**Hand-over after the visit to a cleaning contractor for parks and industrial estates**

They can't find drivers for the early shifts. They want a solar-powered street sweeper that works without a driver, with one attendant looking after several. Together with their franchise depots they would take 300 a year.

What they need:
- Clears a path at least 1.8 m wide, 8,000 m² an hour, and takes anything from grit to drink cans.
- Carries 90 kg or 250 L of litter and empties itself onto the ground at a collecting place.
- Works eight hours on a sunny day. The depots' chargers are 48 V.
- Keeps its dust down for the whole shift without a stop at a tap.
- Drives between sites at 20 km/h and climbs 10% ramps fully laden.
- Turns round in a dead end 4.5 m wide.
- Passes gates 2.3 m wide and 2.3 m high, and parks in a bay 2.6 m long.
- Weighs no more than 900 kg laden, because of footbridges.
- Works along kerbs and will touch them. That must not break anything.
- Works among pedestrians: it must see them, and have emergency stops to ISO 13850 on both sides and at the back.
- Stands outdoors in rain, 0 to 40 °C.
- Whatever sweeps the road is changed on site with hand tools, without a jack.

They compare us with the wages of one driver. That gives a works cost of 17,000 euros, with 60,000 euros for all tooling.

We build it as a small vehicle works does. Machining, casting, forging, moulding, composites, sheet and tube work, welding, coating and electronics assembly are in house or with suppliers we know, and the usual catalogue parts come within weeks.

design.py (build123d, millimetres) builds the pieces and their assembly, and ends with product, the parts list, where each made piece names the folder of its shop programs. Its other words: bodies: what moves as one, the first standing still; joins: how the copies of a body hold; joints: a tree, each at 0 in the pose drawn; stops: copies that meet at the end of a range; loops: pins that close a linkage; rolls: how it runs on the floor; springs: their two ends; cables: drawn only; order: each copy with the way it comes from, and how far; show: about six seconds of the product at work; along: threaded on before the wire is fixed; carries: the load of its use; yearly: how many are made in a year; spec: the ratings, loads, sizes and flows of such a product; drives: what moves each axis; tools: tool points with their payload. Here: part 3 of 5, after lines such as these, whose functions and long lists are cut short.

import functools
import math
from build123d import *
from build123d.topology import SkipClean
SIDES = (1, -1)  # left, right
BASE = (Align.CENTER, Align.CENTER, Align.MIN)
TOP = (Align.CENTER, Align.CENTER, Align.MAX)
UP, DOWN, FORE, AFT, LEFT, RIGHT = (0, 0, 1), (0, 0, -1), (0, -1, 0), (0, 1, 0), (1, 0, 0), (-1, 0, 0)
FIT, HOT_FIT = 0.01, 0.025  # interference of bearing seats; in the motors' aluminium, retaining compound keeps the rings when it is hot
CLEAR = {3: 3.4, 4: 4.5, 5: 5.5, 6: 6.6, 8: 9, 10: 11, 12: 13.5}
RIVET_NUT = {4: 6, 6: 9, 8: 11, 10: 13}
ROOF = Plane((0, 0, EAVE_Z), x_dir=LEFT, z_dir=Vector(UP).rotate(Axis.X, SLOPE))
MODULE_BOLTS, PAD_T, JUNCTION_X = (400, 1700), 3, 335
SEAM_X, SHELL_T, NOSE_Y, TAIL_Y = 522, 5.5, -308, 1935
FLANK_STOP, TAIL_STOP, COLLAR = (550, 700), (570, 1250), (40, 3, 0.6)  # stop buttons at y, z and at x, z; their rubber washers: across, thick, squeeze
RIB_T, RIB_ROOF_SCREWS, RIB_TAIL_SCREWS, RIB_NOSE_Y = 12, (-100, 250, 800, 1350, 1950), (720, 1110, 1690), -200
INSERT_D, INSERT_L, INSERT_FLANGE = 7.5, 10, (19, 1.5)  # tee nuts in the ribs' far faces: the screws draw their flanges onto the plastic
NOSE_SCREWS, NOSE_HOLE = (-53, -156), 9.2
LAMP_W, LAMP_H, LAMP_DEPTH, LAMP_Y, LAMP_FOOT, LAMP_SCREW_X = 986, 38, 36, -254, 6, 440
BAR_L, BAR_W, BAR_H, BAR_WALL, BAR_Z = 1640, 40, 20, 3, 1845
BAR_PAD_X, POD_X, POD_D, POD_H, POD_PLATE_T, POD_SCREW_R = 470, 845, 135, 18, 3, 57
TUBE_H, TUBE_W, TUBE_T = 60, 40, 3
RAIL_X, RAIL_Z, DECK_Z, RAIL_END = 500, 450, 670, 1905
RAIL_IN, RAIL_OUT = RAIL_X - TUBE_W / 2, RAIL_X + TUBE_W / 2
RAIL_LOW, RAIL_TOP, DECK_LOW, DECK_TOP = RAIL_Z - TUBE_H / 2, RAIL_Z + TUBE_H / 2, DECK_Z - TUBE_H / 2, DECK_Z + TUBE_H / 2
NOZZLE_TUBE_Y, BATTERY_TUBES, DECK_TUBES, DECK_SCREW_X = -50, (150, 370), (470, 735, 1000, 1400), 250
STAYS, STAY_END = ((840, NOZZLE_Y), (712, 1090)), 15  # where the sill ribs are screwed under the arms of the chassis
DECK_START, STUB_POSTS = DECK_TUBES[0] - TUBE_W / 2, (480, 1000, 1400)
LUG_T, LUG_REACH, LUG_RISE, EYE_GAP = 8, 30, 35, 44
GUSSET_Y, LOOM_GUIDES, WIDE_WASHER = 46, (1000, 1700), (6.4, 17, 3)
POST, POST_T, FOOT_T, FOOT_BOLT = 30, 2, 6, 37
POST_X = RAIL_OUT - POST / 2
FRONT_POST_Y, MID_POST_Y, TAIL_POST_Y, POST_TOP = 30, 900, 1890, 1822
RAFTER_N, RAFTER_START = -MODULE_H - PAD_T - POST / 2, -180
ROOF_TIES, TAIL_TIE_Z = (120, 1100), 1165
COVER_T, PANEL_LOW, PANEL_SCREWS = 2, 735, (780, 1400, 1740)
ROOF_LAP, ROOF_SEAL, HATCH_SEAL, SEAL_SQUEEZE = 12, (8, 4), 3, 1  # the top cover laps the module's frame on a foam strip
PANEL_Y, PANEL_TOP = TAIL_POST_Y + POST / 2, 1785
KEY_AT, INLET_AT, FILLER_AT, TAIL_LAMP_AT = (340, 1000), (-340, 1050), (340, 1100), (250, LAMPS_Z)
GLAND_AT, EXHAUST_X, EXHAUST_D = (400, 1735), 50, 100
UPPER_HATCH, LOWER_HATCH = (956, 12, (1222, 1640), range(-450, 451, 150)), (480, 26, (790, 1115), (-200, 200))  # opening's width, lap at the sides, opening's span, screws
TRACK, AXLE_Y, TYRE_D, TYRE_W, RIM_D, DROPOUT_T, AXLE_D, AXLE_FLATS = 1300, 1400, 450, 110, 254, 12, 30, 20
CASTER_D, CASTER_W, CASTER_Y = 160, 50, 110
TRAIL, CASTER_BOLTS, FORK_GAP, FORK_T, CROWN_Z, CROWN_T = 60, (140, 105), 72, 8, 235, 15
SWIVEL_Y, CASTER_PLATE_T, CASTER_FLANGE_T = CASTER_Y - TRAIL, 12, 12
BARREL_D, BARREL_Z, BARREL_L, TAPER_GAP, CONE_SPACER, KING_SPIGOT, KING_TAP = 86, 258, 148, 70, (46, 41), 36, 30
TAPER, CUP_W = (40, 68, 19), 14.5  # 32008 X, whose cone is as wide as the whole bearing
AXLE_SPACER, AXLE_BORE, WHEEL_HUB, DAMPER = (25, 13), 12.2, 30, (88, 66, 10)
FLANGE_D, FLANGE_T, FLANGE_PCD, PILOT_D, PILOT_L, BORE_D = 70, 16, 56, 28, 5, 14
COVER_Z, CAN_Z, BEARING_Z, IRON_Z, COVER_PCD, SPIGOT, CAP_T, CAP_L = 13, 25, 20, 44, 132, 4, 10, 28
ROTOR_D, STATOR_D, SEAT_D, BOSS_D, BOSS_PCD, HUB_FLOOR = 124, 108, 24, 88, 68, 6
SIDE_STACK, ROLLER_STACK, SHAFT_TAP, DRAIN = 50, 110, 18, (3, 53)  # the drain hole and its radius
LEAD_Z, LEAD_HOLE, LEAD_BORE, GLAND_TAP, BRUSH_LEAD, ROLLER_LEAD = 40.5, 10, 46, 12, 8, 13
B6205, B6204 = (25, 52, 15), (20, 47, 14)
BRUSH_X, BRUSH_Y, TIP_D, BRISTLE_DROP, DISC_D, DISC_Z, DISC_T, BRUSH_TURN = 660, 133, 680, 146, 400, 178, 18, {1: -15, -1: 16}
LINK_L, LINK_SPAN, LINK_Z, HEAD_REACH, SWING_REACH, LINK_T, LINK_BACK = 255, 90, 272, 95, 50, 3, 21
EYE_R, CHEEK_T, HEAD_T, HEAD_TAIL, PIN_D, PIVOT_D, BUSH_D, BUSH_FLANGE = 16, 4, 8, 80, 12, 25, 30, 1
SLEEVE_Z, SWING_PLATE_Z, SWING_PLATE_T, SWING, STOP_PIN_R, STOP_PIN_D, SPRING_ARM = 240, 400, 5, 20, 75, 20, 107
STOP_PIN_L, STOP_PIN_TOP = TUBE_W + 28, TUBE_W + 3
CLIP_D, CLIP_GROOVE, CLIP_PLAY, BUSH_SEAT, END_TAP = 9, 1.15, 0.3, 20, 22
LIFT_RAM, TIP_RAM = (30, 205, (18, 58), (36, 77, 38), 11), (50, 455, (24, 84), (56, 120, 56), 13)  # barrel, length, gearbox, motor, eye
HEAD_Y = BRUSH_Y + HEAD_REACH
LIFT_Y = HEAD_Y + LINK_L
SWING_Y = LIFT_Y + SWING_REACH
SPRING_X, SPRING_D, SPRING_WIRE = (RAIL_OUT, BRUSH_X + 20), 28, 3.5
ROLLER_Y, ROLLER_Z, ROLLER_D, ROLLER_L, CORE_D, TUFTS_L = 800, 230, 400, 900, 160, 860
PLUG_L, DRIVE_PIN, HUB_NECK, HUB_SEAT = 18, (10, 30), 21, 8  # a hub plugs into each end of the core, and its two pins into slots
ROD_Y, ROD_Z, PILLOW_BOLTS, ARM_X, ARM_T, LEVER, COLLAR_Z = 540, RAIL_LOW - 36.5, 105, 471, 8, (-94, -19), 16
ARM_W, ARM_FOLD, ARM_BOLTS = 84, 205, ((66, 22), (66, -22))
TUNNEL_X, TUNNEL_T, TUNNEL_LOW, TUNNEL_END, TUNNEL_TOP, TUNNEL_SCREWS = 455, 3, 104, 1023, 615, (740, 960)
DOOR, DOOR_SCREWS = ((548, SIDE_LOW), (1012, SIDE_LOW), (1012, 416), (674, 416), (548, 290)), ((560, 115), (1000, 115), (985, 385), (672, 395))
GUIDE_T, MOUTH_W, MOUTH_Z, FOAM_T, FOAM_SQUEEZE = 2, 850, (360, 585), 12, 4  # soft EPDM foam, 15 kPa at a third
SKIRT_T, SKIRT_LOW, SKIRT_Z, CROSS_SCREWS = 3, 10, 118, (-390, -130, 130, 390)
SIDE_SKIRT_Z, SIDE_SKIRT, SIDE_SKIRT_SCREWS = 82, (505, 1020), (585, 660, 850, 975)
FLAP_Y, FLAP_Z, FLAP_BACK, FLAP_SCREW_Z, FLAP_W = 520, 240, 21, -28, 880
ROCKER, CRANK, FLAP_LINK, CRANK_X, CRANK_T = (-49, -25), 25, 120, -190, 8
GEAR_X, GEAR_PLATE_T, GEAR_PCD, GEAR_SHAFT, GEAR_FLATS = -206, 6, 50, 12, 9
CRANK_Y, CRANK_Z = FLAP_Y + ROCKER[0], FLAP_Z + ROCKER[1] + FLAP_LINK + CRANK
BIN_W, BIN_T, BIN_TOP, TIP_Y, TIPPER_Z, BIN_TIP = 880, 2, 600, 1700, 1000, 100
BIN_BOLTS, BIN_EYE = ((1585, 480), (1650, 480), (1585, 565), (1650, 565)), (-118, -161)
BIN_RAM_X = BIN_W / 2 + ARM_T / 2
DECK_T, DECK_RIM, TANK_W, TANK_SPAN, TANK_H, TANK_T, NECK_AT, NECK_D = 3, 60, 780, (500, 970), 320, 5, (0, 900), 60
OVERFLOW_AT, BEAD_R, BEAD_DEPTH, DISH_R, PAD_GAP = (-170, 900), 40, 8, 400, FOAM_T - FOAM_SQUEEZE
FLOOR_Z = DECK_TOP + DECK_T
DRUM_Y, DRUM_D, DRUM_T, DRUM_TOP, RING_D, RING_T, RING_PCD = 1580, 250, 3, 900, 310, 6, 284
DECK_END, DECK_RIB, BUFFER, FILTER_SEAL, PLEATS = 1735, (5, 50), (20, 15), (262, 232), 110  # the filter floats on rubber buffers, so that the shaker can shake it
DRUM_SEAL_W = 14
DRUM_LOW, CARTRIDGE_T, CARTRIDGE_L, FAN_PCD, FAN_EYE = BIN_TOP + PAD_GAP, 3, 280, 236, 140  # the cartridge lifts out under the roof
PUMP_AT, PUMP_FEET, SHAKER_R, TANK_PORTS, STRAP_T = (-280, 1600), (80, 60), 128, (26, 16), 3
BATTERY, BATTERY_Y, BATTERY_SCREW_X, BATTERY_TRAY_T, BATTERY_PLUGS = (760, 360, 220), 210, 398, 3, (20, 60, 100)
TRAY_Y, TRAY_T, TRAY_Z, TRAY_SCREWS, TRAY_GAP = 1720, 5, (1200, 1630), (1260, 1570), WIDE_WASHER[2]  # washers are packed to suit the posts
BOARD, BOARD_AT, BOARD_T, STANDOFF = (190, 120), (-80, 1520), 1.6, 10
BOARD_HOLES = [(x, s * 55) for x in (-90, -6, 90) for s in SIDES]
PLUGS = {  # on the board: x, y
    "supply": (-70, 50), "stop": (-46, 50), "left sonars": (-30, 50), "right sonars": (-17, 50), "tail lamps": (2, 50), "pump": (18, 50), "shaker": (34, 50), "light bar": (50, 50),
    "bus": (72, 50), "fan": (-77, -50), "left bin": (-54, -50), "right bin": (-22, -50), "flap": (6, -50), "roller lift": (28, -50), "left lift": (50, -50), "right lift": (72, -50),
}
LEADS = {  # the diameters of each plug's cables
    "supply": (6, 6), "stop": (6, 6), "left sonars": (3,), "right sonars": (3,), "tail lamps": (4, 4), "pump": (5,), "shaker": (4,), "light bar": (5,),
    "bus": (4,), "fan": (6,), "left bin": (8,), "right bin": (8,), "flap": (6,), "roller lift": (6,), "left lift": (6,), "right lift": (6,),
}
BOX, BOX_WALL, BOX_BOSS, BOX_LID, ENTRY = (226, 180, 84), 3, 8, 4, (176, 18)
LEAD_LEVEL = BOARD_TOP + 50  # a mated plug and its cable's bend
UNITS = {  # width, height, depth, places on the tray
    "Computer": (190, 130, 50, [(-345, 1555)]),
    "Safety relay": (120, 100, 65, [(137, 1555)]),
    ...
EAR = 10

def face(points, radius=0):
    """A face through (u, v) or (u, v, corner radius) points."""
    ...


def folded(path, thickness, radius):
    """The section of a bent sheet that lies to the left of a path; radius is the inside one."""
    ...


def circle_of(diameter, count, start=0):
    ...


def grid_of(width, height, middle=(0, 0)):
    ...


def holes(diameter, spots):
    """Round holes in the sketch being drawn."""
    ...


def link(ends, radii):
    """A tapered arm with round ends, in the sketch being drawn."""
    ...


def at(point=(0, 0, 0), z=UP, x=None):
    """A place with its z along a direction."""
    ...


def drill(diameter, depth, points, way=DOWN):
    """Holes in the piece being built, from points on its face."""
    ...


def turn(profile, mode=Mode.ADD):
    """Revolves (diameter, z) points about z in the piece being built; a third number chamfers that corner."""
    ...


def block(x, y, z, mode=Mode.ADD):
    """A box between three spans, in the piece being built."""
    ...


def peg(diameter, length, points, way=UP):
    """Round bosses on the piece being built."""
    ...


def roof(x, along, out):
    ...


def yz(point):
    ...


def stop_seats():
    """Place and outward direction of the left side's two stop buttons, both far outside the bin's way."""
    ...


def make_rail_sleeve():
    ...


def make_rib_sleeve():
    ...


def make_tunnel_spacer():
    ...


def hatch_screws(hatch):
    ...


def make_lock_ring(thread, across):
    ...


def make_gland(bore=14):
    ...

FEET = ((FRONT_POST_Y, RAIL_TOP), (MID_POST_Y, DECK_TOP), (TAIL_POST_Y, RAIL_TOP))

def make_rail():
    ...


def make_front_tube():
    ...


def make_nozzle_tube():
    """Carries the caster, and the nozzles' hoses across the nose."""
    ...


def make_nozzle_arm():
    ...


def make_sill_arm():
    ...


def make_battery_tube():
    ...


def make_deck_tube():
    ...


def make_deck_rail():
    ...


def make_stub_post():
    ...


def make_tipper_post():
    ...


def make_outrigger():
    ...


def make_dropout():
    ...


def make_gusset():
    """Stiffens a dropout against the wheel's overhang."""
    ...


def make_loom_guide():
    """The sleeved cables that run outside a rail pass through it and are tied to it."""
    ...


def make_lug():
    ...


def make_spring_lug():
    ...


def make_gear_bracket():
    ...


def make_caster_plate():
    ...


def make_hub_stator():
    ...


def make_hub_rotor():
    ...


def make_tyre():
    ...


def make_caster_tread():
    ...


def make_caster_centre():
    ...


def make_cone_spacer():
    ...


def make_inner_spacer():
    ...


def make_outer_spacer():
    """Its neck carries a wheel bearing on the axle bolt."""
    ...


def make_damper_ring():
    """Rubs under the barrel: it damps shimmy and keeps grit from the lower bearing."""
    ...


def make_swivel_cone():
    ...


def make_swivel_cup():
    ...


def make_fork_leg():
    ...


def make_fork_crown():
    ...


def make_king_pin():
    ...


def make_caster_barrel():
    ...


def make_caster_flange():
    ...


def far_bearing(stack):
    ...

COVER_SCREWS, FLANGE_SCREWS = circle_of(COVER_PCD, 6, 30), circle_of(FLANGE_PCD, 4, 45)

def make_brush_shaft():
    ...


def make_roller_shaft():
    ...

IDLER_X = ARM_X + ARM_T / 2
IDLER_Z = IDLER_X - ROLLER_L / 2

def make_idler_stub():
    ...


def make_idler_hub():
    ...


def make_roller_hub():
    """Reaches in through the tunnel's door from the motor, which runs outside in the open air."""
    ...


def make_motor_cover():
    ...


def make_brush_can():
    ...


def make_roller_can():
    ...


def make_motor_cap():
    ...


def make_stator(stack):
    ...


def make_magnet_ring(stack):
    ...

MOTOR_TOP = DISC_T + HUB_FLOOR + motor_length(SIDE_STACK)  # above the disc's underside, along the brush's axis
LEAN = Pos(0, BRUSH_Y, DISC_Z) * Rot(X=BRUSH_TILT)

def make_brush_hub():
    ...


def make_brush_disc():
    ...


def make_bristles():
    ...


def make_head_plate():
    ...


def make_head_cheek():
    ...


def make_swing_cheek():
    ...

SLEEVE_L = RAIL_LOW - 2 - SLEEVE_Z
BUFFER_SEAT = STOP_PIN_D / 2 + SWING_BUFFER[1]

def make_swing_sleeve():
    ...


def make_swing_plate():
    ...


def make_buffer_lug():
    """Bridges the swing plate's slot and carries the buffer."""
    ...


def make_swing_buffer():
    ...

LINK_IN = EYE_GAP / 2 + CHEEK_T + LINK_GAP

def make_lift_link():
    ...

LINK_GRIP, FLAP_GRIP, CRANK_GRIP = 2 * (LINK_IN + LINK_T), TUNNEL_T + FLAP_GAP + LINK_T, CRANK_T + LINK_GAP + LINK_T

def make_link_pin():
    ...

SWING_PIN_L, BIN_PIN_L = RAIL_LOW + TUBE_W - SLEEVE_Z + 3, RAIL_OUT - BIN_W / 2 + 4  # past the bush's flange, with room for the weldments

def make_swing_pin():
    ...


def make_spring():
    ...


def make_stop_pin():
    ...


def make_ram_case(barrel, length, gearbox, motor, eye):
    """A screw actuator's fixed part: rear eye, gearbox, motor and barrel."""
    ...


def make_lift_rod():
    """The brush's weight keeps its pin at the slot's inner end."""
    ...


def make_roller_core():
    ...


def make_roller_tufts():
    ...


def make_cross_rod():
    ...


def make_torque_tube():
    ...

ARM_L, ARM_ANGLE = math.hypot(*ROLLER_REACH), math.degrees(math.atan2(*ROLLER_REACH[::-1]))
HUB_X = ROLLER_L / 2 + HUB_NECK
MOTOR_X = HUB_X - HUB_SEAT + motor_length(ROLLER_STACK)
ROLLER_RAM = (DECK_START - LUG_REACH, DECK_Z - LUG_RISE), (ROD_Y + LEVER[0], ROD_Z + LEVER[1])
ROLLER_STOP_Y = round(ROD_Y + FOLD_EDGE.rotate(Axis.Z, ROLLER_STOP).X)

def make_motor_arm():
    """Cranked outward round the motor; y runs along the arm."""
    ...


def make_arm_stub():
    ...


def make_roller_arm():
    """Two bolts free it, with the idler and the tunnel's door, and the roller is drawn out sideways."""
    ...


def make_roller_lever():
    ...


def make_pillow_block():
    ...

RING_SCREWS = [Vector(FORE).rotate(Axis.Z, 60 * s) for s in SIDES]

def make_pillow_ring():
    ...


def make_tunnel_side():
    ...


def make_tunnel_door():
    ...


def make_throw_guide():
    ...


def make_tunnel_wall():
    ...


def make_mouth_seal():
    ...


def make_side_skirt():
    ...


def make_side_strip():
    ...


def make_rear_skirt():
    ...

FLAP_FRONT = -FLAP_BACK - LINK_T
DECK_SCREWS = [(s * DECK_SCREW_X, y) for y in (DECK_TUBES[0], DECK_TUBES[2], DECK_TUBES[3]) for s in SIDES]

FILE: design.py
def make_deck_plate():
    out = TANK_W / 2 + PAD_GAP + DECK_T
    with BuildPart() as plate:
        with BuildSketch(Plane.XZ.offset(-DECK_START)):
            add(folded([(-out, DECK_RIM), (-out, 0), (out, 0), (out, DECK_RIM)], DECK_T, 4))  # its rims keep the tank
        extrude(amount=DECK_START - DECK_END)
        drill(CLEAR[6], DECK_T, [(x, y, 0) for x, y in DECK_SCREWS], UP)
        drill(DRUM_D + 0.4, DECK_T, [(0, DRUM_Y, 0)], UP)
        drill(CLEAR[4], DECK_T, [(x, y, 0) for x, y in grid_of(*PUMP_FEET, PUMP_AT)], UP)
    return plate.part


def make_deck_rib():
    with BuildPart() as rib:
        Box(TANK_W, *DECK_RIB, align=BASE)
    return rib.part


def make_drum():
    with BuildPart() as drum:
        Cylinder(DRUM_D / 2, DRUM_TOP - DRUM_LOW, align=BASE)
        Hole(DRUM_D / 2 - DRUM_T)
    return drum.part


def make_drum_ring():
    with BuildPart() as ring:
        with BuildSketch():
            Circle(RING_D / 2)
            holes(DRUM_D + 0.4, [(0, 0)])
            holes(5, circle_of(RING_PCD, 4, 45))
        extrude(amount=RING_T)
    return ring.part


def make_drum_seal():
    with BuildPart() as seal:
        Cylinder(DRUM_D / 2 + DRUM_SEAL_W, FOAM_T, align=BASE)
        Hole(DRUM_D / 2)
    return seal.part


def make_filter_seal():
    with BuildPart() as seal:
        Cylinder(FILTER_SEAL[0] / 2, FOAM_T, align=BASE)
        Hole(FILTER_SEAL[1] / 2)
    return seal.part


def make_buffer():
    with BuildPart() as buffer:
        peg(*BUFFER, [(0, 0, 0)])
        peg(5, 10, [(0, 0, 0)], DOWN)
        drill(5, 8, [(0, 0, BUFFER[1])])
    return buffer.part


def make_cartridge():
    with BuildPart() as cartridge:
        with BuildSketch():
            add(face([circle_of(220 if k % 2 else 153, 2 * PLEATS)[k] for k in range(2 * PLEATS)]))  # 2 m2
        extrude(amount=8 - CARTRIDGE_L)
        peg(222, 8, [(0, 0, -CARTRIDGE_L)])
        peg(RING_D, CARTRIDGE_T, [(0, 0, 0)])
        drill(150, CARTRIDGE_L - 8, [(0, 0, CARTRIDGE_T)])
        drill(CLEAR[5], CARTRIDGE_T, [(x, y, CARTRIDGE_T) for x, y in circle_of(RING_PCD, 4, 45)])
    return cartridge.part


FAN_FEET, SHAKER_FEET = circle_of(FAN_PCD, 3, 30), [(-SHAKER_R, s * 26) for s in SIDES]


def make_filter_lid():
    with BuildPart() as lid:
        with BuildSketch():
            Circle(RING_D / 2)
            for k in range(-5, 6):
                with Locations((0, 12 * k)):
                    SlotOverall(round(2 * math.sqrt((FAN_EYE / 2) ** 2 - (12 * k) ** 2)), 8, mode=Mode.SUBTRACT)  # guards the fan's eye
            holes(CLEAR[5], circle_of(RING_PCD, 4, 45))
            holes(4, FAN_FEET + SHAKER_FEET)
        extrude(amount=RING_T)
    return lid.part


def make_fan_housing():
    with BuildPart() as fan:
        peg(200, 100, [(0, 0, 0)])
        peg(EXHAUST_D - 6, 135, [(EXHAUST_X, 0, EXHAUST_D / 2)], AFT)
        peg(90, 70, [(0, 0, 100)])
        with BuildSketch():
            for x, y in FAN_FEET:
                link([(0, 0), (x, y)], (30, 9))
            holes(CLEAR[4], FAN_FEET)
        extrude(amount=3)
        drill(194, 94, [(0, 0, 97)])
        drill(EXHAUST_D - 12, 135, [(EXHAUST_X, 135, EXHAUST_D / 2)], FORE)
        for k in range(-4, 5):
            half = math.sqrt(45 ** 2 - (9 * k) ** 2)
            block((EXHAUST_X - 1 + 9 * k, EXHAUST_X + 1 + 9 * k), (128, 132), (EXHAUST_D / 2 - half, EXHAUST_D / 2 + half))  # finger guard
        drill(FAN_EYE, 3, [(0, 0, 3)])
        drill(12.1, 45, [(0, 0, 97)], UP)
    return fan.part


def make_impeller():
    with BuildPart() as impeller:
        peg(160, 2, [(0, 0, 88)])
        peg(12, 52, [(0, 0, 90)])
        with Locations((0, 0, 48)), PolarLocations(64, 16):
            Box(30, 2, 82, rotation=(0, 0, 35))
    return impeller.part


def make_shaker():
    with BuildPart() as shaker:
        block((-12, 12), (-32, 32), (0, 3))
        peg(32, 40, [(0, -20, 18)], AFT)
        drill(CLEAR[4], 3, [(0, y, 3) for x, y in SHAKER_FEET])
    return shaker.part


TANK_LINE = ((TANK_SPAN[0], 0), (TANK_SPAN[0], 235), (TANK_SPAN[0] + 147, TANK_H), (TANK_SPAN[1], TANK_H), (TANK_SPAN[1], 0))
STRAP_LINE = [(y + dy, z + dz) for (y, z), (dy, dz) in zip(TANK_LINE, ((-PAD_GAP, 0), (-PAD_GAP, 5), (-2, PAD_GAP), (PAD_GAP, PAD_GAP), (PAD_GAP, 0)))]
BEAD_OFF = BEAD_R - BEAD_DEPTH
TANK_BEADS = [(740, TANK_H + BEAD_OFF), (830, TANK_H + BEAD_OFF), (660, -BEAD_OFF), (810, -BEAD_OFF), (TANK_SPAN[0] - BEAD_OFF, 125), (TANK_SPAN[1] + BEAD_OFF, 160)]
TANK_PORT = (PUMP_AT[0] + 120, TANK_SPAN[1], 45)


def tank_form(depth):
    """The solid tank, or the room at a depth under its skin."""
    with BuildPart() as tank:
        with BuildSketch(Plane.YZ):
            add(face(TANK_LINE))
            if depth:
                offset(amount=-depth, kind=Kind.INTERSECTION)
        extrude(amount=TANK_W / 2 - depth, both=True)
        fillet(tank.edges(), 22 - depth)
        peg(NECK_D - 2 * depth, 35, [(*NECK_AT, TANK_H - depth)])
        root, top = tank.edges(Select.LAST).filter_by(GeomType.CIRCLE).sort_by(Axis.Z)
        fillet(top, 8 - depth)
        fillet(tank.edges().filter_by(GeomType.CIRCLE).filter_by(lambda e: (e.arc_center - root.arc_center).length < 0.1), 4 + depth)
        drill(2 * (BEAD_R + depth), 2 * TANK_W, [(TANK_W, y, z) for y, z in TANK_BEADS], RIGHT)  # beads and dished ends keep the flats from bulging
        with Locations(*[at((s * (TANK_W / 2 + DISH_R - 2 * BEAD_DEPTH), 760, TANK_H / 2), UP, (s, 0, 0)) for s in SIDES]):
            Sphere(DISH_R + depth, mode=Mode.SUBTRACT)
    return tank.part


def make_tank():
    with BuildPart() as tank:
        add(tank_form(0))
        add(tank_form(TANK_T), mode=Mode.SUBTRACT)
        drill(TANK_PORTS[0], TANK_T, [(*NECK_AT, TANK_H + 35), (*OVERFLOW_AT, TANK_H)])
        drill(TANK_PORTS[1], TANK_T, [TANK_PORT], FORE)
    return tank.part


def make_tank_fitting(diameter):
    with BuildPart() as fitting:
        turn([(diameter - 6, -12), (diameter, -12, 1), (diameter, 0), (diameter + 10, 0), (diameter + 10, 5), (diameter - 2, 5), (diameter - 2, 28), (diameter - 6, 28)])
    return fitting.part


def make_tank_strap():
    with BuildPart() as strap:
        with BuildSketch(Plane.YZ):
            add(folded([(DECK_TUBES[0] - 14, 0), *STRAP_LINE, (DECK_TUBES[2] + 14, 0)], STRAP_T, STRAP_T))
        extrude(amount=15, both=True)
        drill(CLEAR[6], STRAP_T, [(0, y, STRAP_T) for y in (DECK_TUBES[0], DECK_TUBES[2])])
    return strap.part


def make_tank_pad():
    """Takes up the tank's shrinkage and swelling."""
    with BuildPart() as pad:
        with BuildSketch():
            RectangleRounded(30, 60, 3)
        extrude(amount=FOAM_T)
    return pad.part


def make_rim_pad():
    with BuildPart() as pad:
        with BuildSketch():
            RectangleRounded(30, TANK_SPAN[1] - TANK_SPAN[0] - 70, 3)
        extrude(amount=FOAM_T)
    return pad.part


def make_pump():
    with BuildPart() as pump:
        with BuildSketch():
            RectangleRounded(PUMP_FEET[0] + 16, PUMP_FEET[1] + 16, 6)
            holes(CLEAR[4], grid_of(*PUMP_FEET))
        extrude(amount=6)
        block((-20, 20), (-30, 30), (6, 20))
        peg(58, 100, [(0, 60, 42)], FORE)
        block((-32, 32), (-85, -40), (12, 74))
        peg(16, 150, [(-70, -65, 45)], LEFT)
        peg(34, 50, [(55, -65, 8)])  # strainer
        peg(28, 45, [(-50, -65, 45)])  # solenoid valve
    return pump.part


def make_nozzle():
    with BuildPart() as nozzle:
        turn([(0.36, -18), (12, -18, 2), (18, -8), (18, 0), (12, 0), (12, POST + 12), (8, POST + 12), (8, POST + 26), (5, POST + 26), (5, -14), (0.36, -16)])
    return nozzle.part


# ---- Battery and electronics

BATTERY_SCREWS = [(s * BATTERY_SCREW_X, y - BATTERY_Y) for s in SIDES for y in BATTERY_TUBES]

def make_battery_tray():
    half = BATTERY[1] / 2 + 10
    with BuildPart() as tray:
        with BuildSketch(Plane.YZ):
            add(folded([(-half, 30), (-half, 0), (half, 0), (half, 30)], BATTERY_TRAY_T, 4))
        extrude(amount=BATTERY_SCREW_X + 20, both=True)
        drill(CLEAR[8], BATTERY_TRAY_T, [(x, y, 0) for x, y in BATTERY_SCREWS], UP)
    return tray.part


def make_battery():
    with BuildPart() as battery:
        Box(*BATTERY, align=BASE)
        fillet(battery.edges().filter_by(Axis.Z), 8)
        block((-BATTERY_SCREW_X - 16, BATTERY_SCREW_X + 16), (-BATTERY[1] / 2 + 8, BATTERY[1] / 2 - 4), (0, 5))
        drill(CLEAR[8], 5, [(x, y, 5) for x, y in BATTERY_SCREWS])
        peg(24, 18, [(BATTERY[0] / 2, y, 150) for y in BATTERY_PLUGS], LEFT)  # plus, minus and data sockets
    return battery.part


def ears(name):
    return [(s * (UNITS[name][0] / 2 + EAR), 0) for s in SIDES]


def make_unit(name):
    """A sealed box with two ears and cooling ribs; its sockets look at the tail panel."""
    width, high, depth, _ = UNITS[name]
    with BuildPart() as unit:
        Box(width, high, depth, align=BASE)
        fillet(unit.edges().filter_by(Axis.Z), 4)
        with Locations((0, 0, depth)), GridLocations(12, 0, int(width / 12) - 1, 1):
            Box(6, high, 5, align=TOP, mode=Mode.SUBTRACT)
        block((-width / 2 - 2 * EAR, width / 2 + 2 * EAR), (-12, 12), (0, 3))
        drill(CLEAR[4], 3, [(x, y, 3) for x, y in ears(name)])
        block((8 - width / 2, width / 2 - 8), (4 - high / 2, 26 - high / 2), (depth - 5, depth + 6))
    return unit.part


BOX_EARS, BOX_SCREWS = [(s * (BOX[0] / 2 + EAR), 0) for s in SIDES], grid_of(BOX[0] - 16, BOX[1] - 16)


def make_tray():
    out = POST_X - POST / 2 - TRAY_GAP
    with BuildPart() as tray:
        with BuildSketch(Plane.XY.offset(TRAY_Z[0])):
            add(folded([(-out, PANEL_Y - 1), (-out, TRAY_Y), (out, TRAY_Y), (out, PANEL_Y - 1)], TRAY_T, 8))
        extrude(amount=TRAY_Z[1] - TRAY_Z[0])
        drill(CLEAR[6], 2 * out, [(out, TAIL_POST_Y, z) for z in TRAY_SCREWS], RIGHT)
        drill(4, TRAY_T, [(x + u, TRAY_Y, z) for name in UNITS for x, z in UNITS[name][3] for u, _ in ears(name)], AFT)
        drill(4, TRAY_T, [(BOARD_AT[0] + u, TRAY_Y, BOARD_AT[1]) for u, _ in BOX_EARS], AFT)
    return tray.part


def make_board():
    with BuildPart() as board:
        with BuildSketch():
            Rectangle(*BOARD)
            holes(3.2, BOARD_HOLES)
        extrude(amount=BOARD_T)
    return board.part


def make_board_box():
    width, high, depth = BOX
    with BuildPart() as box:
        with BuildSketch():
            RectangleRounded(width, high, 8)
        extrude(amount=depth)
        with BuildSketch(Plane.XY.offset(BOX_WALL)):
            RectangleRounded(width - 2 * BOX_WALL, high - 2 * BOX_WALL, 5)
            holes(14, BOX_SCREWS)
        extrude(amount=depth, mode=Mode.SUBTRACT)
        peg(9, BOX_BOSS, [(x, y, 0) for x, y in BOARD_HOLES])
        drill(3, 7, [(x, y, BOX_BOSS) for x, y in BOARD_HOLES])
        drill(4, 12, [(x, y, depth) for x, y in BOX_SCREWS])
        block((-width / 2 - 2 * EAR, width / 2 + 2 * EAR), (-12, 12), (0, 3))
        drill(CLEAR[4], 3, [(x, y, 3) for x, y in BOX_EARS])
        block((-ENTRY[0] / 2, ENTRY[0] / 2), (-high, high), (LEAD_LEVEL - ENTRY[1] / 2, LEAD_LEVEL + ENTRY[1] / 2), Mode.SUBTRACT)
    return box.part


def make_board_cover():
    with BuildPart() as cover:
        with BuildSketch():
            RectangleRounded(*BOX[:2], 8)
            holes(CLEAR[4], BOX_SCREWS)
        extrude(amount=BOX_LID)
    return cover.part


def lead_x(plug, k):
    """Where one of a plug's cables runs, across the board."""
    return PLUGS[plug][0] + (k - (len(LEADS[plug]) - 1) / 2) * (LEADS[plug][k] + 2)


def make_entry(s):
    """A split frame whose rubber inserts seal round the cables of one row of plugs."""
    wall = s * BOX[1] / 2
    with BuildPart() as entry:
        for lap, span in ((0, (wall - s * BOX_WALL, wall)), (4, (wall, wall + s * 8))):
            block((-ENTRY[0] / 2 - lap, ENTRY[0] / 2 + lap), span, (LEAD_LEVEL - ENTRY[1] / 2 - lap, LEAD_LEVEL + ENTRY[1] / 2 + lap))
        for plug, (_, row) in PLUGS.items():
            for k, d in enumerate(LEADS[plug] if s * row > 0 else ()):
                drill(d, 20, [(lead_x(plug, k), wall + s * 10, LEAD_LEVEL)], (0, -s, 0))
    return entry.part


def make_standoff():
    with BuildPart() as standoff:
        with BuildSketch():
            RegularPolygon(2.75, 6, major_radius=False)
        extrude(amount=STANDOFF)
        peg(3, 6, [(0, 0, 0)], DOWN)
        drill(3, 7, [(0, 0, STANDOFF)])
    return standoff.part


# ---- Standard parts

HEXAGON = {4: (7, 2.8, 5), 6: (10, 4, 7), 8: (13, 5.3, 9.2), 10: (16, 6.4, 11.4), 12: (18, 7.5, 14.4), 16: (24, 10, 18)}  # across flats, head, lock nut
CAP_HEAD, BUTTON_HEAD = {3: 5.5, 4: 7, 5: 8.5, 6: 10, 8: 13}, {4: 7.6, 5: 9.5, 6: 10.5}


@functools.cache
def make_screw(standard, d, length):
    with BuildPart() as screw:
        turn([(0, 0), (d, 0), (d, -length, min(0.6, 0.12 * d)), (0, -length)])
        if standard == "ISO4017":
            with BuildSketch():
                RegularPolygon(HEXAGON[d][0] / 2, 6, major_radius=False)
            extrude(amount=HEXAGON[d][1])
        elif standard != "ISO4026":
            high = d if standard == "ISO4762" else 0.55 * d
            turn([(0, 0), (CAP_HEAD[d], 0), (CAP_HEAD[d], high, 0.08 * d), (0, high)] if standard == "ISO4762" else
                 [(0, 0), (BUTTON_HEAD[d], 0), (BUTTON_HEAD[d], 0.15 * high), (1.4 * d, 0.7 * high), (0.8 * d, high), (0, high)])
            with BuildSketch(Plane.XY.offset(high)):
                RegularPolygon(0.32 * d, 6, major_radius=False)
            extrude(amount=-high / 2, mode=Mode.SUBTRACT)
    return screw.part


def make_lock_nut(d):
    across, _, high = HEXAGON[d]
    with BuildPart() as nut:
        with BuildSketch():
            RegularPolygon(across / 2, 6, major_radius=False)
        extrude(amount=0.74 * high)
        peg(0.9 * across, high, [(0, 0, 0)])
        drill(d, high, [(0, 0, high)])
    return nut.part


def make_ring(bore, outside, high, start=0):
    with BuildPart() as ring:
        turn([(bore, start), (outside, start), (outside, start + high), (bore, start + high)])
    return ring.part


def make_rivet_nut(d):
    return make_ring(d, RIVET_NUT[d], d + 8, -d - 8)


def make_insert():
    flange, thick = INSERT_FLANGE
    with BuildPart() as insert:
        turn([(6, thick), (flange, thick), (flange, 0), (INSERT_D, 0), (INSERT_D, -INSERT_L, 0.3), (6, -INSERT_L)])
    return insert.part


def make_dowel(d, length):
    with BuildPart() as dowel:
        turn([(0, 0), (d, 0, 1), (d, length, 1), (0, length)])
    return dowel.part


def make_inner_ring(bore, outside, width):
    section = outside - bore
    with BuildPart() as ring:
        add(make_ring(bore, bore + 0.32 * section, width))
        with Locations((0, 0, width / 2)):
            Torus(bore / 2 + 0.18 * section, 0.12 * section)
    return ring.part


def make_outer_ring(bore, outside, width):
    section = outside - bore
    with BuildPart() as ring:
        add(make_ring(bore + 0.32 * section + 0.6, outside, width))
        with Locations((0, 0, width / 2)):
            Torus(bore / 2 + 0.18 * section, 0.12 * section + 0.05, mode=Mode.SUBTRACT)  # raceway
    return ring.part


def make_bush(bore, outside, length, flange, flange_t):
    with BuildPart() as bush:
        turn([(bore, flange_t), (flange, flange_t), (flange, 0), (outside + 5 * FIT, 0), (outside + 5 * FIT, -length, 0.3), (bore, -length)])  # sold oversize for a reamed hole
    return bush.part


def make_clip():
    with BuildPart() as clip:
        with BuildSketch():
            Circle(9.25)
            holes(CLIP_D, [(0, 0)])
            add(face([(0, -3.8), (10, -4), (10, 4), (0, 3.8)]), mode=Mode.SUBTRACT)
        extrude(amount=1.1)
    return clip.part

# ---- Places. Of a pair, the left one comes first.

def copies(piece, *places):
    return [place * piece for group in places for place in group]


def both(x, y, z):
    return [Pos(s * x, y, z) for s in SIDES]


def turned(x, y, z):
    """A pair whose right one is turned half round."""
    return [at((s * x, y, z), UP, (s, 0, 0)) for s in SIDES]


def outward(x, spots):
    return [at((s * x, y, z), (s, 0, 0)) for s in SIDES for y, z in spots]


def inward(x, spots):
    return [at((s * x, y, z), (-s, 0, 0)) for s in SIDES for y, z in spots]


def within(places, spots=((0, 0),), z=0, way=UP):
    """The same spots in each of several places."""
    return [place * at((x, y, z), way) for place in places for x, y in spots]


def ram(x, foot, eye, side, at_eye=False):
    """An actuator between two pins; side says where its motor lies."""
    return at((x, *(eye if at_eye else foot)), (0, eye[0] - foot[0], eye[1] - foot[1]), (side, 0, 0))


def clips(pins, grip, opening):
    return [at((pin * Pos(0, 0, -grip - CLIP_PLAY - CLIP_GROOVE + 0.025)).position, Plane(pin).z_dir, opening) for pin in pins]


GROUND, SLOPED = [Pos()], [ROOF.location]
BAR_TOP, POD_Z = BAR_Z + BAR_H, BAR_Z + BAR_H + POD_PLATE_T
PODS, HOOD = turned(POD_X, TAIL_POST_Y, POD_Z), [Pos(0, TAIL_POST_Y, BAR_TOP)]
RIB_SCREWS = [yz(roof(0, along, RAFTER_N)) for along in RIB_ROOF_SCREWS] + [(TAIL_POST_Y, z) for z in RIB_TAIL_SCREWS]
RIB_NOSE_SCREW = [(RIB_NOSE_Y, RAIL_Z + 8)]
NOSE_SPOTS, MODULE_SPOTS = ([(s * POST_X, along) for s in SIDES for along in row] for row in (NOSE_SCREWS, MODULE_BOLTS))
PANEL_SPOTS = [(s * POST_X, z) for s in SIDES for z in PANEL_SCREWS] + [(0, TAIL_TIE_Z)]
TAIL_LAMPS, GLANDS = ([(s * x, z) for s in SIDES] for x, z in (TAIL_LAMP_AT, GLAND_AT))
COLLAR_RISE = COLLAR[1] - COLLAR[2]
STOP_SEATS = [at((s * p.X, p.Y, p.Z), (s * out.X, out.Y, out.Z)) for s in SIDES for p, out in stop_seats()]
STOP_BUTTONS, STOP_RINGS = within(STOP_SEATS, z=COLLAR_RISE), within(STOP_SEATS, z=-SHELL_T - COLLAR_RISE, way=DOWN)
STAY_SEATS = [at((s * x, y, RAIL_LOW), DOWN) for s in SIDES for x, y in STAYS]
FOOT_BOLTS = [(s * RAIL_X, y - FOOT_BOLT, z) for s in SIDES for y, z in FEET]

HUBS = outward(RAIL_OUT + DROPOUT_T, [(AXLE_Y, TYRE_D / 2)])
SWIVEL, FRONT_AXLE = [Pos(0, SWIVEL_Y, 0)], [at((0, CASTER_Y, CASTER_D / 2), LEFT)]
TAPERS, CASTER_TOP = within(SWIVEL, z=BARREL_Z) + within(SWIVEL, z=BARREL_Z + 2 * TAPER[2] + TAPER_GAP, way=DOWN), RAIL_LOW - CASTER_PLATE_T
KING_TOP, WHEEL_SEATS = within(TAPERS[1:], way=DOWN), outward(WHEEL_HUB - B6204[2], [(CASTER_Y, CASTER_D / 2)])

LEANS, BRUSH_AXIS = [Pos(s * BRUSH_X, 0, 0) * LEAN for s in SIDES], Plane(LEAN).z_dir
BRUSHES = [lean * Rot(Z=BRUSH_TURN[s]) for lean, s in zip(LEANS, SIDES)]
BRUSH_SHAFTS, BRUSH_ROTORS = within(LEANS, z=MOTOR_TOP, way=DOWN), within(BRUSHES, z=MOTOR_TOP, way=DOWN)
ARMS = Pos(0, ROD_Y, ROD_Z) * Rot(X=ARM_ANGLE)
ROLLER_MOTOR, ROLLER_HUB = ([at((x, ROLLER_Y, ROLLER_Z), RIGHT)] for x in (MOTOR_X, HUB_X))
IDLER, ROLLER_ROTOR = [at((-IDLER_X, ROLLER_Y, ROLLER_Z), LEFT)], [ROLLER_MOTOR[0] * Rot(Z=45)]
PIN_SEATS = [hub * at((s * CORE_D / 2, 0, z + PLUG_L / 2), (-s, 0, 0)) for hub, z in ((ROLLER_HUB[0], HUB_NECK), (IDLER[0], IDLER_Z)) for s in SIDES]
SHAFTS, ROTORS = BRUSH_SHAFTS + ROLLER_MOTOR, BRUSH_ROTORS + ROLLER_ROTOR
FAR_BEARINGS = within(BRUSH_SHAFTS, z=far_bearing(SIDE_STACK)) + within(ROLLER_MOTOR, z=far_bearing(ROLLER_STACK))
CAPS = within(BRUSH_ROTORS, z=far_bearing(SIDE_STACK)) + within(ROLLER_ROTOR, z=far_bearing(ROLLER_STACK))
REAR_LOW, REAR_HIGH, FRONT_LOW, FRONT_HIGH = LINK_EYES = [(y, LINK_Z + rise) for y in (LIFT_Y, HEAD_Y) for rise in (0, LINK_SPAN)]
BRUSH_RAM = REAR_LOW, FRONT_HIGH
BIN_RAM = (DECK_TUBES[2] + TUBE_W / 2 + LUG_REACH, DECK_Z + LUG_RISE), (TIP_Y + BIN_EYE[0], TIPPER_Z + BIN_EYE[1])
LUG_X = (EYE_GAP + LUG_T) / 2
LINK_PINS = (outward(BRUSH_X + LINK_GRIP / 2, LINK_EYES) + [at((LINK_GRIP / 2, *eye), LEFT) for eye in ROLLER_RAM] + inward(BIN_RAM_X - LINK_GRIP / 2, BIN_RAM))
FLAP_PINS = outward(TUNNEL_X + TUNNEL_T, [(FLAP_Y, FLAP_Z)])
ROCKER_EYE, CRANK_EYE = (CRANK_Y, FLAP_Z + ROCKER[1]), (CRANK_Y, CRANK_Z - CRANK)
CRANK_PINS = [at((CRANK_X + CRANK_GRIP, *eye), LEFT) for eye in (CRANK_EYE, ROCKER_EYE)]
SWING_PINS, BIN_PINS = both(BRUSH_X, SWING_Y, RAIL_LOW + TUBE_W), outward(RAIL_OUT, [(TIP_Y, TIPPER_Z)])
PIVOT_ENDS = within(SWING_PINS, z=-SWING_PIN_L, way=DOWN) + within(BIN_PINS, z=-BIN_PIN_L, way=DOWN) + within(IDLER, z=IDLER_Z + B6205[2])
SPRING_Y, SPRING_Z = SWING_Y + SPRING_ARM, SWING_PLATE_Z + SWING_PLATE_T / 2
BUFFER_SEATS = [at((s * (BRUSH_X - STOP_PIN_R), SWING_Y + BUFFER_SEAT, SPRING_Z), FORE) for s in SIDES]
PILLOWS, PILLOW_SPOTS = [at((s * RAIL_X, ROD_Y, ROD_Z), (-s, 0, 0), (0, -s, 0)) for s in SIDES], grid_of(2 * RAIL_X, PILLOW_BOLTS, (0, ROD_Y))
DOOR_X, SKIRT_X, REAR_SKIRT_Y, FLAP_FACE = TUNNEL_X + TUNNEL_T, TUNNEL_X + 2 * TUNNEL_T, TUNNEL_END + TUNNEL_T, FLAP_Y + FLAP_FRONT
BIN, FILTER, CARTRIDGE_Z = [Pos(0, TIP_Y, TIPPER_Z)], [Pos(0, DRUM_Y, 0)], DRUM_TOP + PAD_GAP
BUFFER_Z, LID_Z = CARTRIDGE_Z - BUFFER[1], CARTRIDGE_Z + CARTRIDGE_T + RING_T
BATTERY_BAY = [Pos(0, BATTERY_Y, RAIL_TOP)]
TRAY_FACE = TRAY_Y + TRAY_T
HATCH_SPOTS, HATCH_GAP = hatch_screws(UPPER_HATCH) + hatch_screws(LOWER_HATCH), HATCH_SEAL - SEAL_SQUEEZE
TRAY_SEATS = inward(POST_X - POST / 2, [(TAIL_POST_Y, z) for z in TRAY_SCREWS])
RING_SEATS = [pillow * at(way * (PIVOT_D / 2 + 6) + Vector(0, 0, COLLAR_Z), way) for pillow in PILLOWS for way in RING_SCREWS]
SKIRT_SEATS = (outward(SKIRT_X + 2 * SKIRT_T, [(y, SIDE_SKIRT_Z) for y in SIDE_SKIRT_SCREWS]) + [at((x, REAR_SKIRT_Y + 2 * SKIRT_T, SKIRT_Z), AFT) for x in CROSS_SCREWS]
               + [at((x, FLAP_FACE - 2 * SKIRT_T, FLAP_Z + FLAP_SCREW_Z), FORE) for x in CROSS_SCREWS])
TUNNEL_SEATS, RIB_SEATS, RAIL_SEATS = outward(RAIL_OUT, [(y, RAIL_Z) for y in TUNNEL_SCREWS]), inward(RAIL_OUT - POST, RIB_SCREWS), inward(RAIL_IN, RIB_NOSE_SCREW)
CASTER_SEATS, BRUSH_SEATS = within(SWIVEL, grid_of(*CASTER_BOLTS), CASTER_TOP - CASTER_FLANGE_T, DOWN), within(BRUSHES, circle_of(BOSS_PCD, 4), 0, DOWN)
PAD_SEATS = [at((s * DECK_SCREW_X, y, FLOOR_Z + z), way) for s in SIDES for y, z, way in ((STRAP_LINE[0][0], 190, AFT), (NECK_AT[1], TANK_H + PAD_GAP, DOWN), (STRAP_LINE[-1][0], 250, FORE))]
RIM_SEATS = [at((s * (TANK_W / 2 + PAD_GAP), sum(TANK_SPAN) / 2, DECK_TOP + DECK_RIM - 17), (-s, 0, 0), UP) for s in SIDES]
UNIT_EARS = [(x + u, z) for name in UNITS for x, z in UNITS[name][3] for u, _ in ears(name)]


def on_panel(spots, depth=0):
    return [at((x, PANEL_Y + COVER_T - depth, z), AFT) for x, z in spots]


def behind_panel(spots):
    return [at((x, PANEL_Y, z), FORE) for x, z in spots]


def on_tray(spots, rise=0):
    return [at((x, TRAY_FACE + rise, z), AFT, RIGHT) for x, z in spots]


BOARD_BAY = on_tray([BOARD_AT])

if __name__ == "__main__":
    assembly = Compound(children=[
        *copies(make_rail(), both(RAIL_X, 0, RAIL_Z)),  # Rail
        Pos(0, LAMP_Y, RAIL_Z) * make_front_tube(),  # Front tube-1
        Pos(0, NOZZLE_TUBE_Y, RAIL_Z) * make_nozzle_tube(),  # Nozzle tube-1
        *copies(make_nozzle_arm(), turned(RAIL_OUT, STAYS[0][1], RAIL_LOW + POST / 2)),  # Nozzle arm
        *copies(make_sill_arm(), turned(RAIL_OUT, STAYS[1][1], RAIL_LOW + POST / 2)),  # Sill arm
        *copies(make_battery_tube(), [Pos(0, y, RAIL_Z) for y in BATTERY_TUBES]),  # Battery tube
        *copies(make_deck_tube(), [Pos(0, y, DECK_Z) for y in DECK_TUBES]),  # Deck tube
        *copies(make_deck_rail(), both(RAIL_X, 0, DECK_Z)),  # Deck rail
        *copies(make_stub_post(), [Pos(s * RAIL_X, y, RAIL_TOP) for s in SIDES for y in STUB_POSTS]),  # Stub post
        *copies(make_tipper_post(), both(RAIL_X, TIP_Y, RAIL_TOP)),  # Tipper post
        *copies(make_outrigger(), turned(BRUSH_X, SWING_Y, RAIL_LOW + TUBE_W / 2)),  # Outrigger
        *copies(make_dropout(), [Pos(x, AXLE_Y, TYRE_D / 2) for x in (RAIL_OUT, -RAIL_OUT - DROPOUT_T)]),  # Dropout
        *copies(make_gusset(), [place for k in SIDES for place in turned(RAIL_OUT, AXLE_Y + k * GUSSET_Y, RAIL_LOW)]),  # Gusset
        *copies(make_loom_guide(), [place for y in LOOM_GUIDES for place in turned(RAIL_OUT, y, RAIL_TOP)]),  # Loom guide
        *copies(make_stop_pin(), both(BRUSH_X - STOP_PIN_R, SWING_Y, RAIL_LOW), [Pos(RAIL_X, ROLLER_STOP_Y, RAIL_LOW - STOP_PIN_TOP)]),  # Stop pin
        *copies(make_lug(), [at((s * LUG_X, DECK_START, DECK_Z), LEFT, FORE) for s in SIDES], [at((s * BIN_RAM_X + k * LUG_X, DECK_TUBES[2] + TUBE_W / 2, DECK_Z), LEFT) for s in SIDES for k in SIDES]),  # Lug
        *copies(make_spring_lug(), both(SPRING_X[0] - 15, SPRING_Y, RAIL_LOW)),  # Spring lug
        Pos(GEAR_X, CRANK_Y, CRANK_Z) * make_gear_bracket(),  # Gear bracket-1
        Pos(0, SWIVEL_Y, CASTER_TOP) * make_caster_plate(),  # Caster plate-1
        *copies(make_rail_sleeve(), outward(RAIL_IN, [(y, RAIL_Z) for y in TUNNEL_SCREWS])),  # Rail sleeve
        *copies(make_rib_sleeve(), outward(RAIL_IN, RIB_NOSE_SCREW)),  # Rib sleeve
        *copies(make_rivet_nut(6), within(GROUND, DECK_SCREWS, DECK_TOP)),  # Deck nut
        *copies(make_rivet_nut(8), within(BATTERY_BAY, BATTERY_SCREWS)),  # Battery nut
        *copies(make_rivet_nut(10), within(GROUND, PILLOW_SPOTS, RAIL_LOW, DOWN)),  # Pillow nut
        *copies(make_rivet_nut(6), STAY_SEATS),  # Stay nut

        *copies(make_hub_stator(), HUBS),  # Hub stator
        *copies(make_hub_rotor(), HUBS),  # Hub rotor
        *copies(make_tyre(), HUBS),  # Tyre
        *copies(make_lock_ring(AXLE_D, 46), within(HUBS, z=-DROPOUT_T, way=DOWN)),  # Hub nut
        Pos(0, SWIVEL_Y, CASTER_TOP - CASTER_FLANGE_T) * make_caster_flange(),  # Caster flange-1
        Pos(0, SWIVEL_Y, BARREL_Z) * make_caster_barrel(),  # Caster barrel-1
        *copies(make_swivel_cup(), TAPERS),  # Swivel cup
        *copies(make_swivel_cone(), TAPERS),  # Swivel cone
        Pos(0, SWIVEL_Y, BARREL_Z + TAPER[2]) * make_cone_spacer(),  # Cone spacer-1
        Pos(0, SWIVEL_Y, CROWN_Z) * make_king_pin(),  # King pin-1
        *copies(make_ring(17.5, 56, 5), KING_TOP),  # King washer
        *copies(make_screw("ISO4017", 16, 30), within(KING_TOP, z=5)),  # King screw
        Pos(0, SWIVEL_Y, CROWN_Z + CROWN_T) * make_damper_ring(),  # Damper ring-1
        Pos(0, SWIVEL_Y, CROWN_Z) * make_fork_crown(),  # Fork crown-1
        *copies(make_fork_leg(), both((FORK_GAP + FORK_T) / 2, CASTER_Y, CASTER_D / 2)),  # Fork leg
        *copies(make_ring(13, 24, 2.5), CASTER_SEATS),  # Caster washer
        *copies(make_screw("ISO4017", 12, 30), within(CASTER_SEATS, z=2.5)),  # Caster bolt
        *copies(make_caster_centre(), FRONT_AXLE),  # Caster centre
        *copies(make_caster_tread(), FRONT_AXLE),  # Caster tread
        *copies(make_outer_ring(*B6204), WHEEL_SEATS),  # Wheel outer ring
        *copies(make_inner_ring(*B6204), WHEEL_SEATS),  # Wheel inner ring
        *copies(make_inner_spacer(), within(FRONT_AXLE, z=B6204[2] - WHEEL_HUB)),  # Inner spacer
        *copies(make_outer_spacer(), inward(FORK_GAP / 2, [(CASTER_Y, CASTER_D / 2)])),  # Outer spacer
        *copies(make_screw("ISO4017", 12, 110), within(FRONT_AXLE, z=FORK_GAP / 2 + FORK_T)),  # Axle bolt
        *copies(make_lock_nut(12), within(FRONT_AXLE, z=-FORK_GAP / 2 - FORK_T, way=DOWN)),  # Axle nut

        *copies(make_brush_shaft(), BRUSH_SHAFTS),  # Brush shaft
        *copies(make_roller_shaft(), ROLLER_MOTOR),  # Roller shaft
        *copies(make_idler_stub(), IDLER),  # Idler stub
        *copies(make_motor_cover(), ROTORS),  # Motor cover
        *copies(make_outer_ring(*B6205), within(SHAFTS, z=BEARING_Z), within(IDLER, z=IDLER_Z)),  # Near outer ring
        *copies(make_inner_ring(*B6205), within(SHAFTS, z=BEARING_Z), within(IDLER, z=IDLER_Z)),  # Near inner ring
        *copies(make_outer_ring(*B6204), FAR_BEARINGS),  # Far outer ring
        *copies(make_inner_ring(*B6204), FAR_BEARINGS),  # Far inner ring
        *copies(make_stator(SIDE_STACK), BRUSH_SHAFTS),  # Brush stator
        *copies(make_stator(ROLLER_STACK), ROLLER_MOTOR),  # Roller stator
        *copies(make_magnet_ring(SIDE_STACK), BRUSH_ROTORS),  # Brush magnets
        *copies(make_magnet_ring(ROLLER_STACK), ROLLER_ROTOR),  # Roller magnets
        *copies(make_brush_can(), BRUSH_ROTORS),  # Brush can
        *copies(make_roller_can(), ROLLER_ROTOR),  # Roller can
        *copies(make_screw("ISO4762", 4, 20), within(ROTORS, COVER_SCREWS, COVER_Z, DOWN)),  # Cover screw
        *copies(make_motor_cap(), CAPS),  # Motor cap
        *copies(make_screw("ISO4762", 4, 20), within(CAPS, COVER_SCREWS, CAP_T)),  # Cap screw
        *copies(make_ring(8.4, 24, 2), within(FAR_BEARINGS, z=B6204[2])),  # Shaft washer
        *copies(make_screw("ISO4762", 8, 16), within(FAR_BEARINGS, z=B6204[2] + 2)),  # Shaft screw
        *copies(make_screw("ISO4762", 6, 20), within(BRUSH_SHAFTS, FLANGE_SCREWS, -HEAD_T, DOWN), within(ROLLER_MOTOR + IDLER, FLANGE_SCREWS, -ARM_T, DOWN)),  # Flange screw
        *copies(make_gland(BRUSH_LEAD), within(BRUSH_SHAFTS, z=-PILOT_L, way=DOWN)),  # Brush gland

        *copies(make_gland(ROLLER_LEAD), within(ROLLER_MOTOR, z=-PILOT_L, way=DOWN)),  # Roller gland

        *copies(make_brush_hub(), within(BRUSHES, z=DISC_T)),  # Brush hub
        *copies(make_brush_disc(), BRUSHES),  # Brush disc
        *copies(make_bristles(), BRUSHES),  # Bristles
        *copies(make_ring(8.4, 24, 2), BRUSH_SEATS),  # Brush washer
        *copies(make_screw("ISO4017", 8, 40), within(BRUSH_SEATS, z=2)),  # Brush screw
        *copies(make_head_plate(), within(LEANS, z=MOTOR_TOP)),  # Head plate
        *copies(make_head_cheek(), [Pos(s * BRUSH_X + k * (EYE_GAP + CHEEK_T) / 2, *FRONT_LOW) for s in SIDES for k in SIDES]),  # Head cheek
        *copies(make_swing_cheek(), [Pos(s * BRUSH_X + k * (EYE_GAP + CHEEK_T) / 2, *REAR_LOW) for s in SIDES for k in SIDES]),  # Swing cheek
        *copies(make_swing_sleeve(), both(BRUSH_X, SWING_Y, SLEEVE_Z)),  # Swing sleeve
        *copies(make_swing_plate(), [at((s * BRUSH_X, SWING_Y, SPRING_Z - s * SWING_PLATE_T / 2), (0, 0, s), (s, 0, 0)) for s in SIDES]),  # Swing plate
        *copies(make_buffer_lug(), BUFFER_SEATS),  # Buffer lug
        *copies(make_swing_buffer(), BUFFER_SEATS),  # Swing buffer
        *copies(make_lift_link(), [at((s * BRUSH_X, *eye), way, (way[2], 0, 0)) for s in SIDES for eye, way in ((REAR_LOW, DOWN), (REAR_HIGH, UP))]),  # Lift link
        *copies(make_bush(PIN_D, PIN_D + 2, LINK_T, 20, BUSH_FLANGE), [at((s * BRUSH_X + k * LINK_IN, *eye), (-k, 0, 0)) for s in SIDES for z in (0, LINK_SPAN) for k in SIDES for eye in ((LIFT_Y, LINK_Z + z), (HEAD_Y, LINK_Z + z))]),  # Link bush
        *copies(make_link_pin(), LINK_PINS),  # Link pin
        *copies(make_clip(), clips(LINK_PINS, LINK_GRIP, DOWN), clips(FLAP_PINS, FLAP_GRIP, DOWN), clips(CRANK_PINS, CRANK_GRIP, FORE)),  # Clip
        *copies(make_ram_case(*LIFT_RAM), [ram(s * BRUSH_X, *BRUSH_RAM, -1) for s in SIDES], [ram(0, *ROLLER_RAM, 1)]),  # Lift ram
        *copies(make_lift_rod(), [ram(s * BRUSH_X, *BRUSH_RAM, -1, True) for s in SIDES], [ram(0, *ROLLER_RAM, 1, True)]),  # Lift rod
        *copies(make_swing_pin(), SWING_PINS),  # Swing pin
        *copies(make_bush(PIVOT_D, BUSH_D, 16, 38, 2), [at((s * BRUSH_X, SWING_Y, z), way) for s in SIDES for z, way in ((SLEEVE_Z + SLEEVE_L, UP), (SLEEVE_Z, DOWN))]),  # Swing bush
        *copies(make_ring(11, 34, 3), PIVOT_ENDS),  # End washer
        *copies(make_screw("ISO4017", 10, 20), within(PIVOT_ENDS, z=3)),  # End screw
        *copies(make_spring(), outward(SPRING_X[0], [(SPRING_Y, SPRING_Z)])),  # Spring

        at((0, ROD_Y, ROD_Z), LEFT) * make_cross_rod(),  # Cross rod-1
        at((0, ROD_Y, ROD_Z), LEFT) * make_torque_tube(),  # Torque tube-1
        ARMS * make_motor_arm(),  # Motor arm-1
        Pos(-ARM_X, 0, 0) * ARMS * make_arm_stub(),  # Arm stub-1
        Pos(-ARM_X - ARM_T, 0, 0) * ARMS * make_roller_arm(),  # Roller arm-1
        *copies(make_screw("ISO4017", 8, 16), [ARMS * at((-IDLER_X - ARM_T, *spot), RIGHT) for spot in ARM_BOLTS]),  # Arm bolt
        *copies(make_roller_lever(), both(LUG_X, ROD_Y, ROD_Z)),  # Roller lever
        *copies(make_pillow_block(), PILLOWS),  # Pillow block
        *copies(make_pillow_ring(), PILLOWS),  # Pillow ring
        *copies(make_screw("ISO4026", 6, 6), RING_SEATS),  # Ring screw
        *copies(make_screw("ISO4017", 10, 30), within(GROUND, PILLOW_SPOTS, RAIL_LOW - 15, DOWN)),  # Pillow bolt
        at((0, ROLLER_Y, ROLLER_Z), LEFT) * make_roller_core(),  # Roller core-1
        at((0, ROLLER_Y, ROLLER_Z), LEFT) * make_roller_tufts(),  # Roller tufts-1
        *copies(make_roller_hub(), ROLLER_HUB),  # Roller hub
        *copies(make_screw("ISO4017", 8, 45), within(ROLLER_HUB, circle_of(BOSS_PCD, 4, 45), HUB_NECK + PLUG_L)),  # Hub screw
        *copies(make_idler_hub(), within(IDLER, z=IDLER_Z)),  # Idler hub
        *copies(make_dowel(*DRIVE_PIN), PIN_SEATS),  # Drive pin
        *copies(make_tunnel_side(), both(TUNNEL_X + TUNNEL_T / 2, 0, 0)),  # Tunnel side
        *copies(make_tunnel_door(), both(DOOR_X + TUNNEL_T / 2, 0, 0)),  # Tunnel door
        *copies(make_rivet_nut(6), outward(DOOR_X, DOOR_SCREWS)),  # Door nut
        *copies(make_screw("ISO7380", 6, 16), outward(SKIRT_X, DOOR_SCREWS)),  # Door screw
        Pos() * make_throw_guide(),  # Throw guide-1
        Pos(0, TUNNEL_END, 0) * make_tunnel_wall(),  # Tunnel wall-1
        at((0, REAR_SKIRT_Y, sum(MOUTH_Z) / 2), AFT) * make_mouth_seal(),  # Mouth seal-1
        *copies(make_tunnel_spacer(), outward(DOOR_X, [(y, RAIL_Z) for y in TUNNEL_SCREWS])),  # Tunnel spacer
        *copies(make_ring(*WIDE_WASHER), TUNNEL_SEATS),  # Tunnel washer
        *copies(make_screw("ISO4762", 6, 75), within(TUNNEL_SEATS, z=WIDE_WASHER[2])),  # Tunnel screw
        *copies(make_lock_nut(6), within(TUNNEL_SEATS, z=TUNNEL_X - RAIL_OUT, way=DOWN)),  # Tunnel nut
        *copies(make_side_skirt(), [at((s * (SKIRT_X + SKIRT_T / 2), 0, SIDE_SKIRT_Z), LEFT) for s in SIDES]),  # Side skirt
        *copies(make_side_strip(), [at((s * (SKIRT_X + 1.5 * SKIRT_T), 0, SIDE_SKIRT_Z), LEFT) for s in SIDES]),  # Side strip
        at((0, REAR_SKIRT_Y + SKIRT_T / 2, SKIRT_Z), FORE) * make_rear_skirt(),  # Rear skirt-1
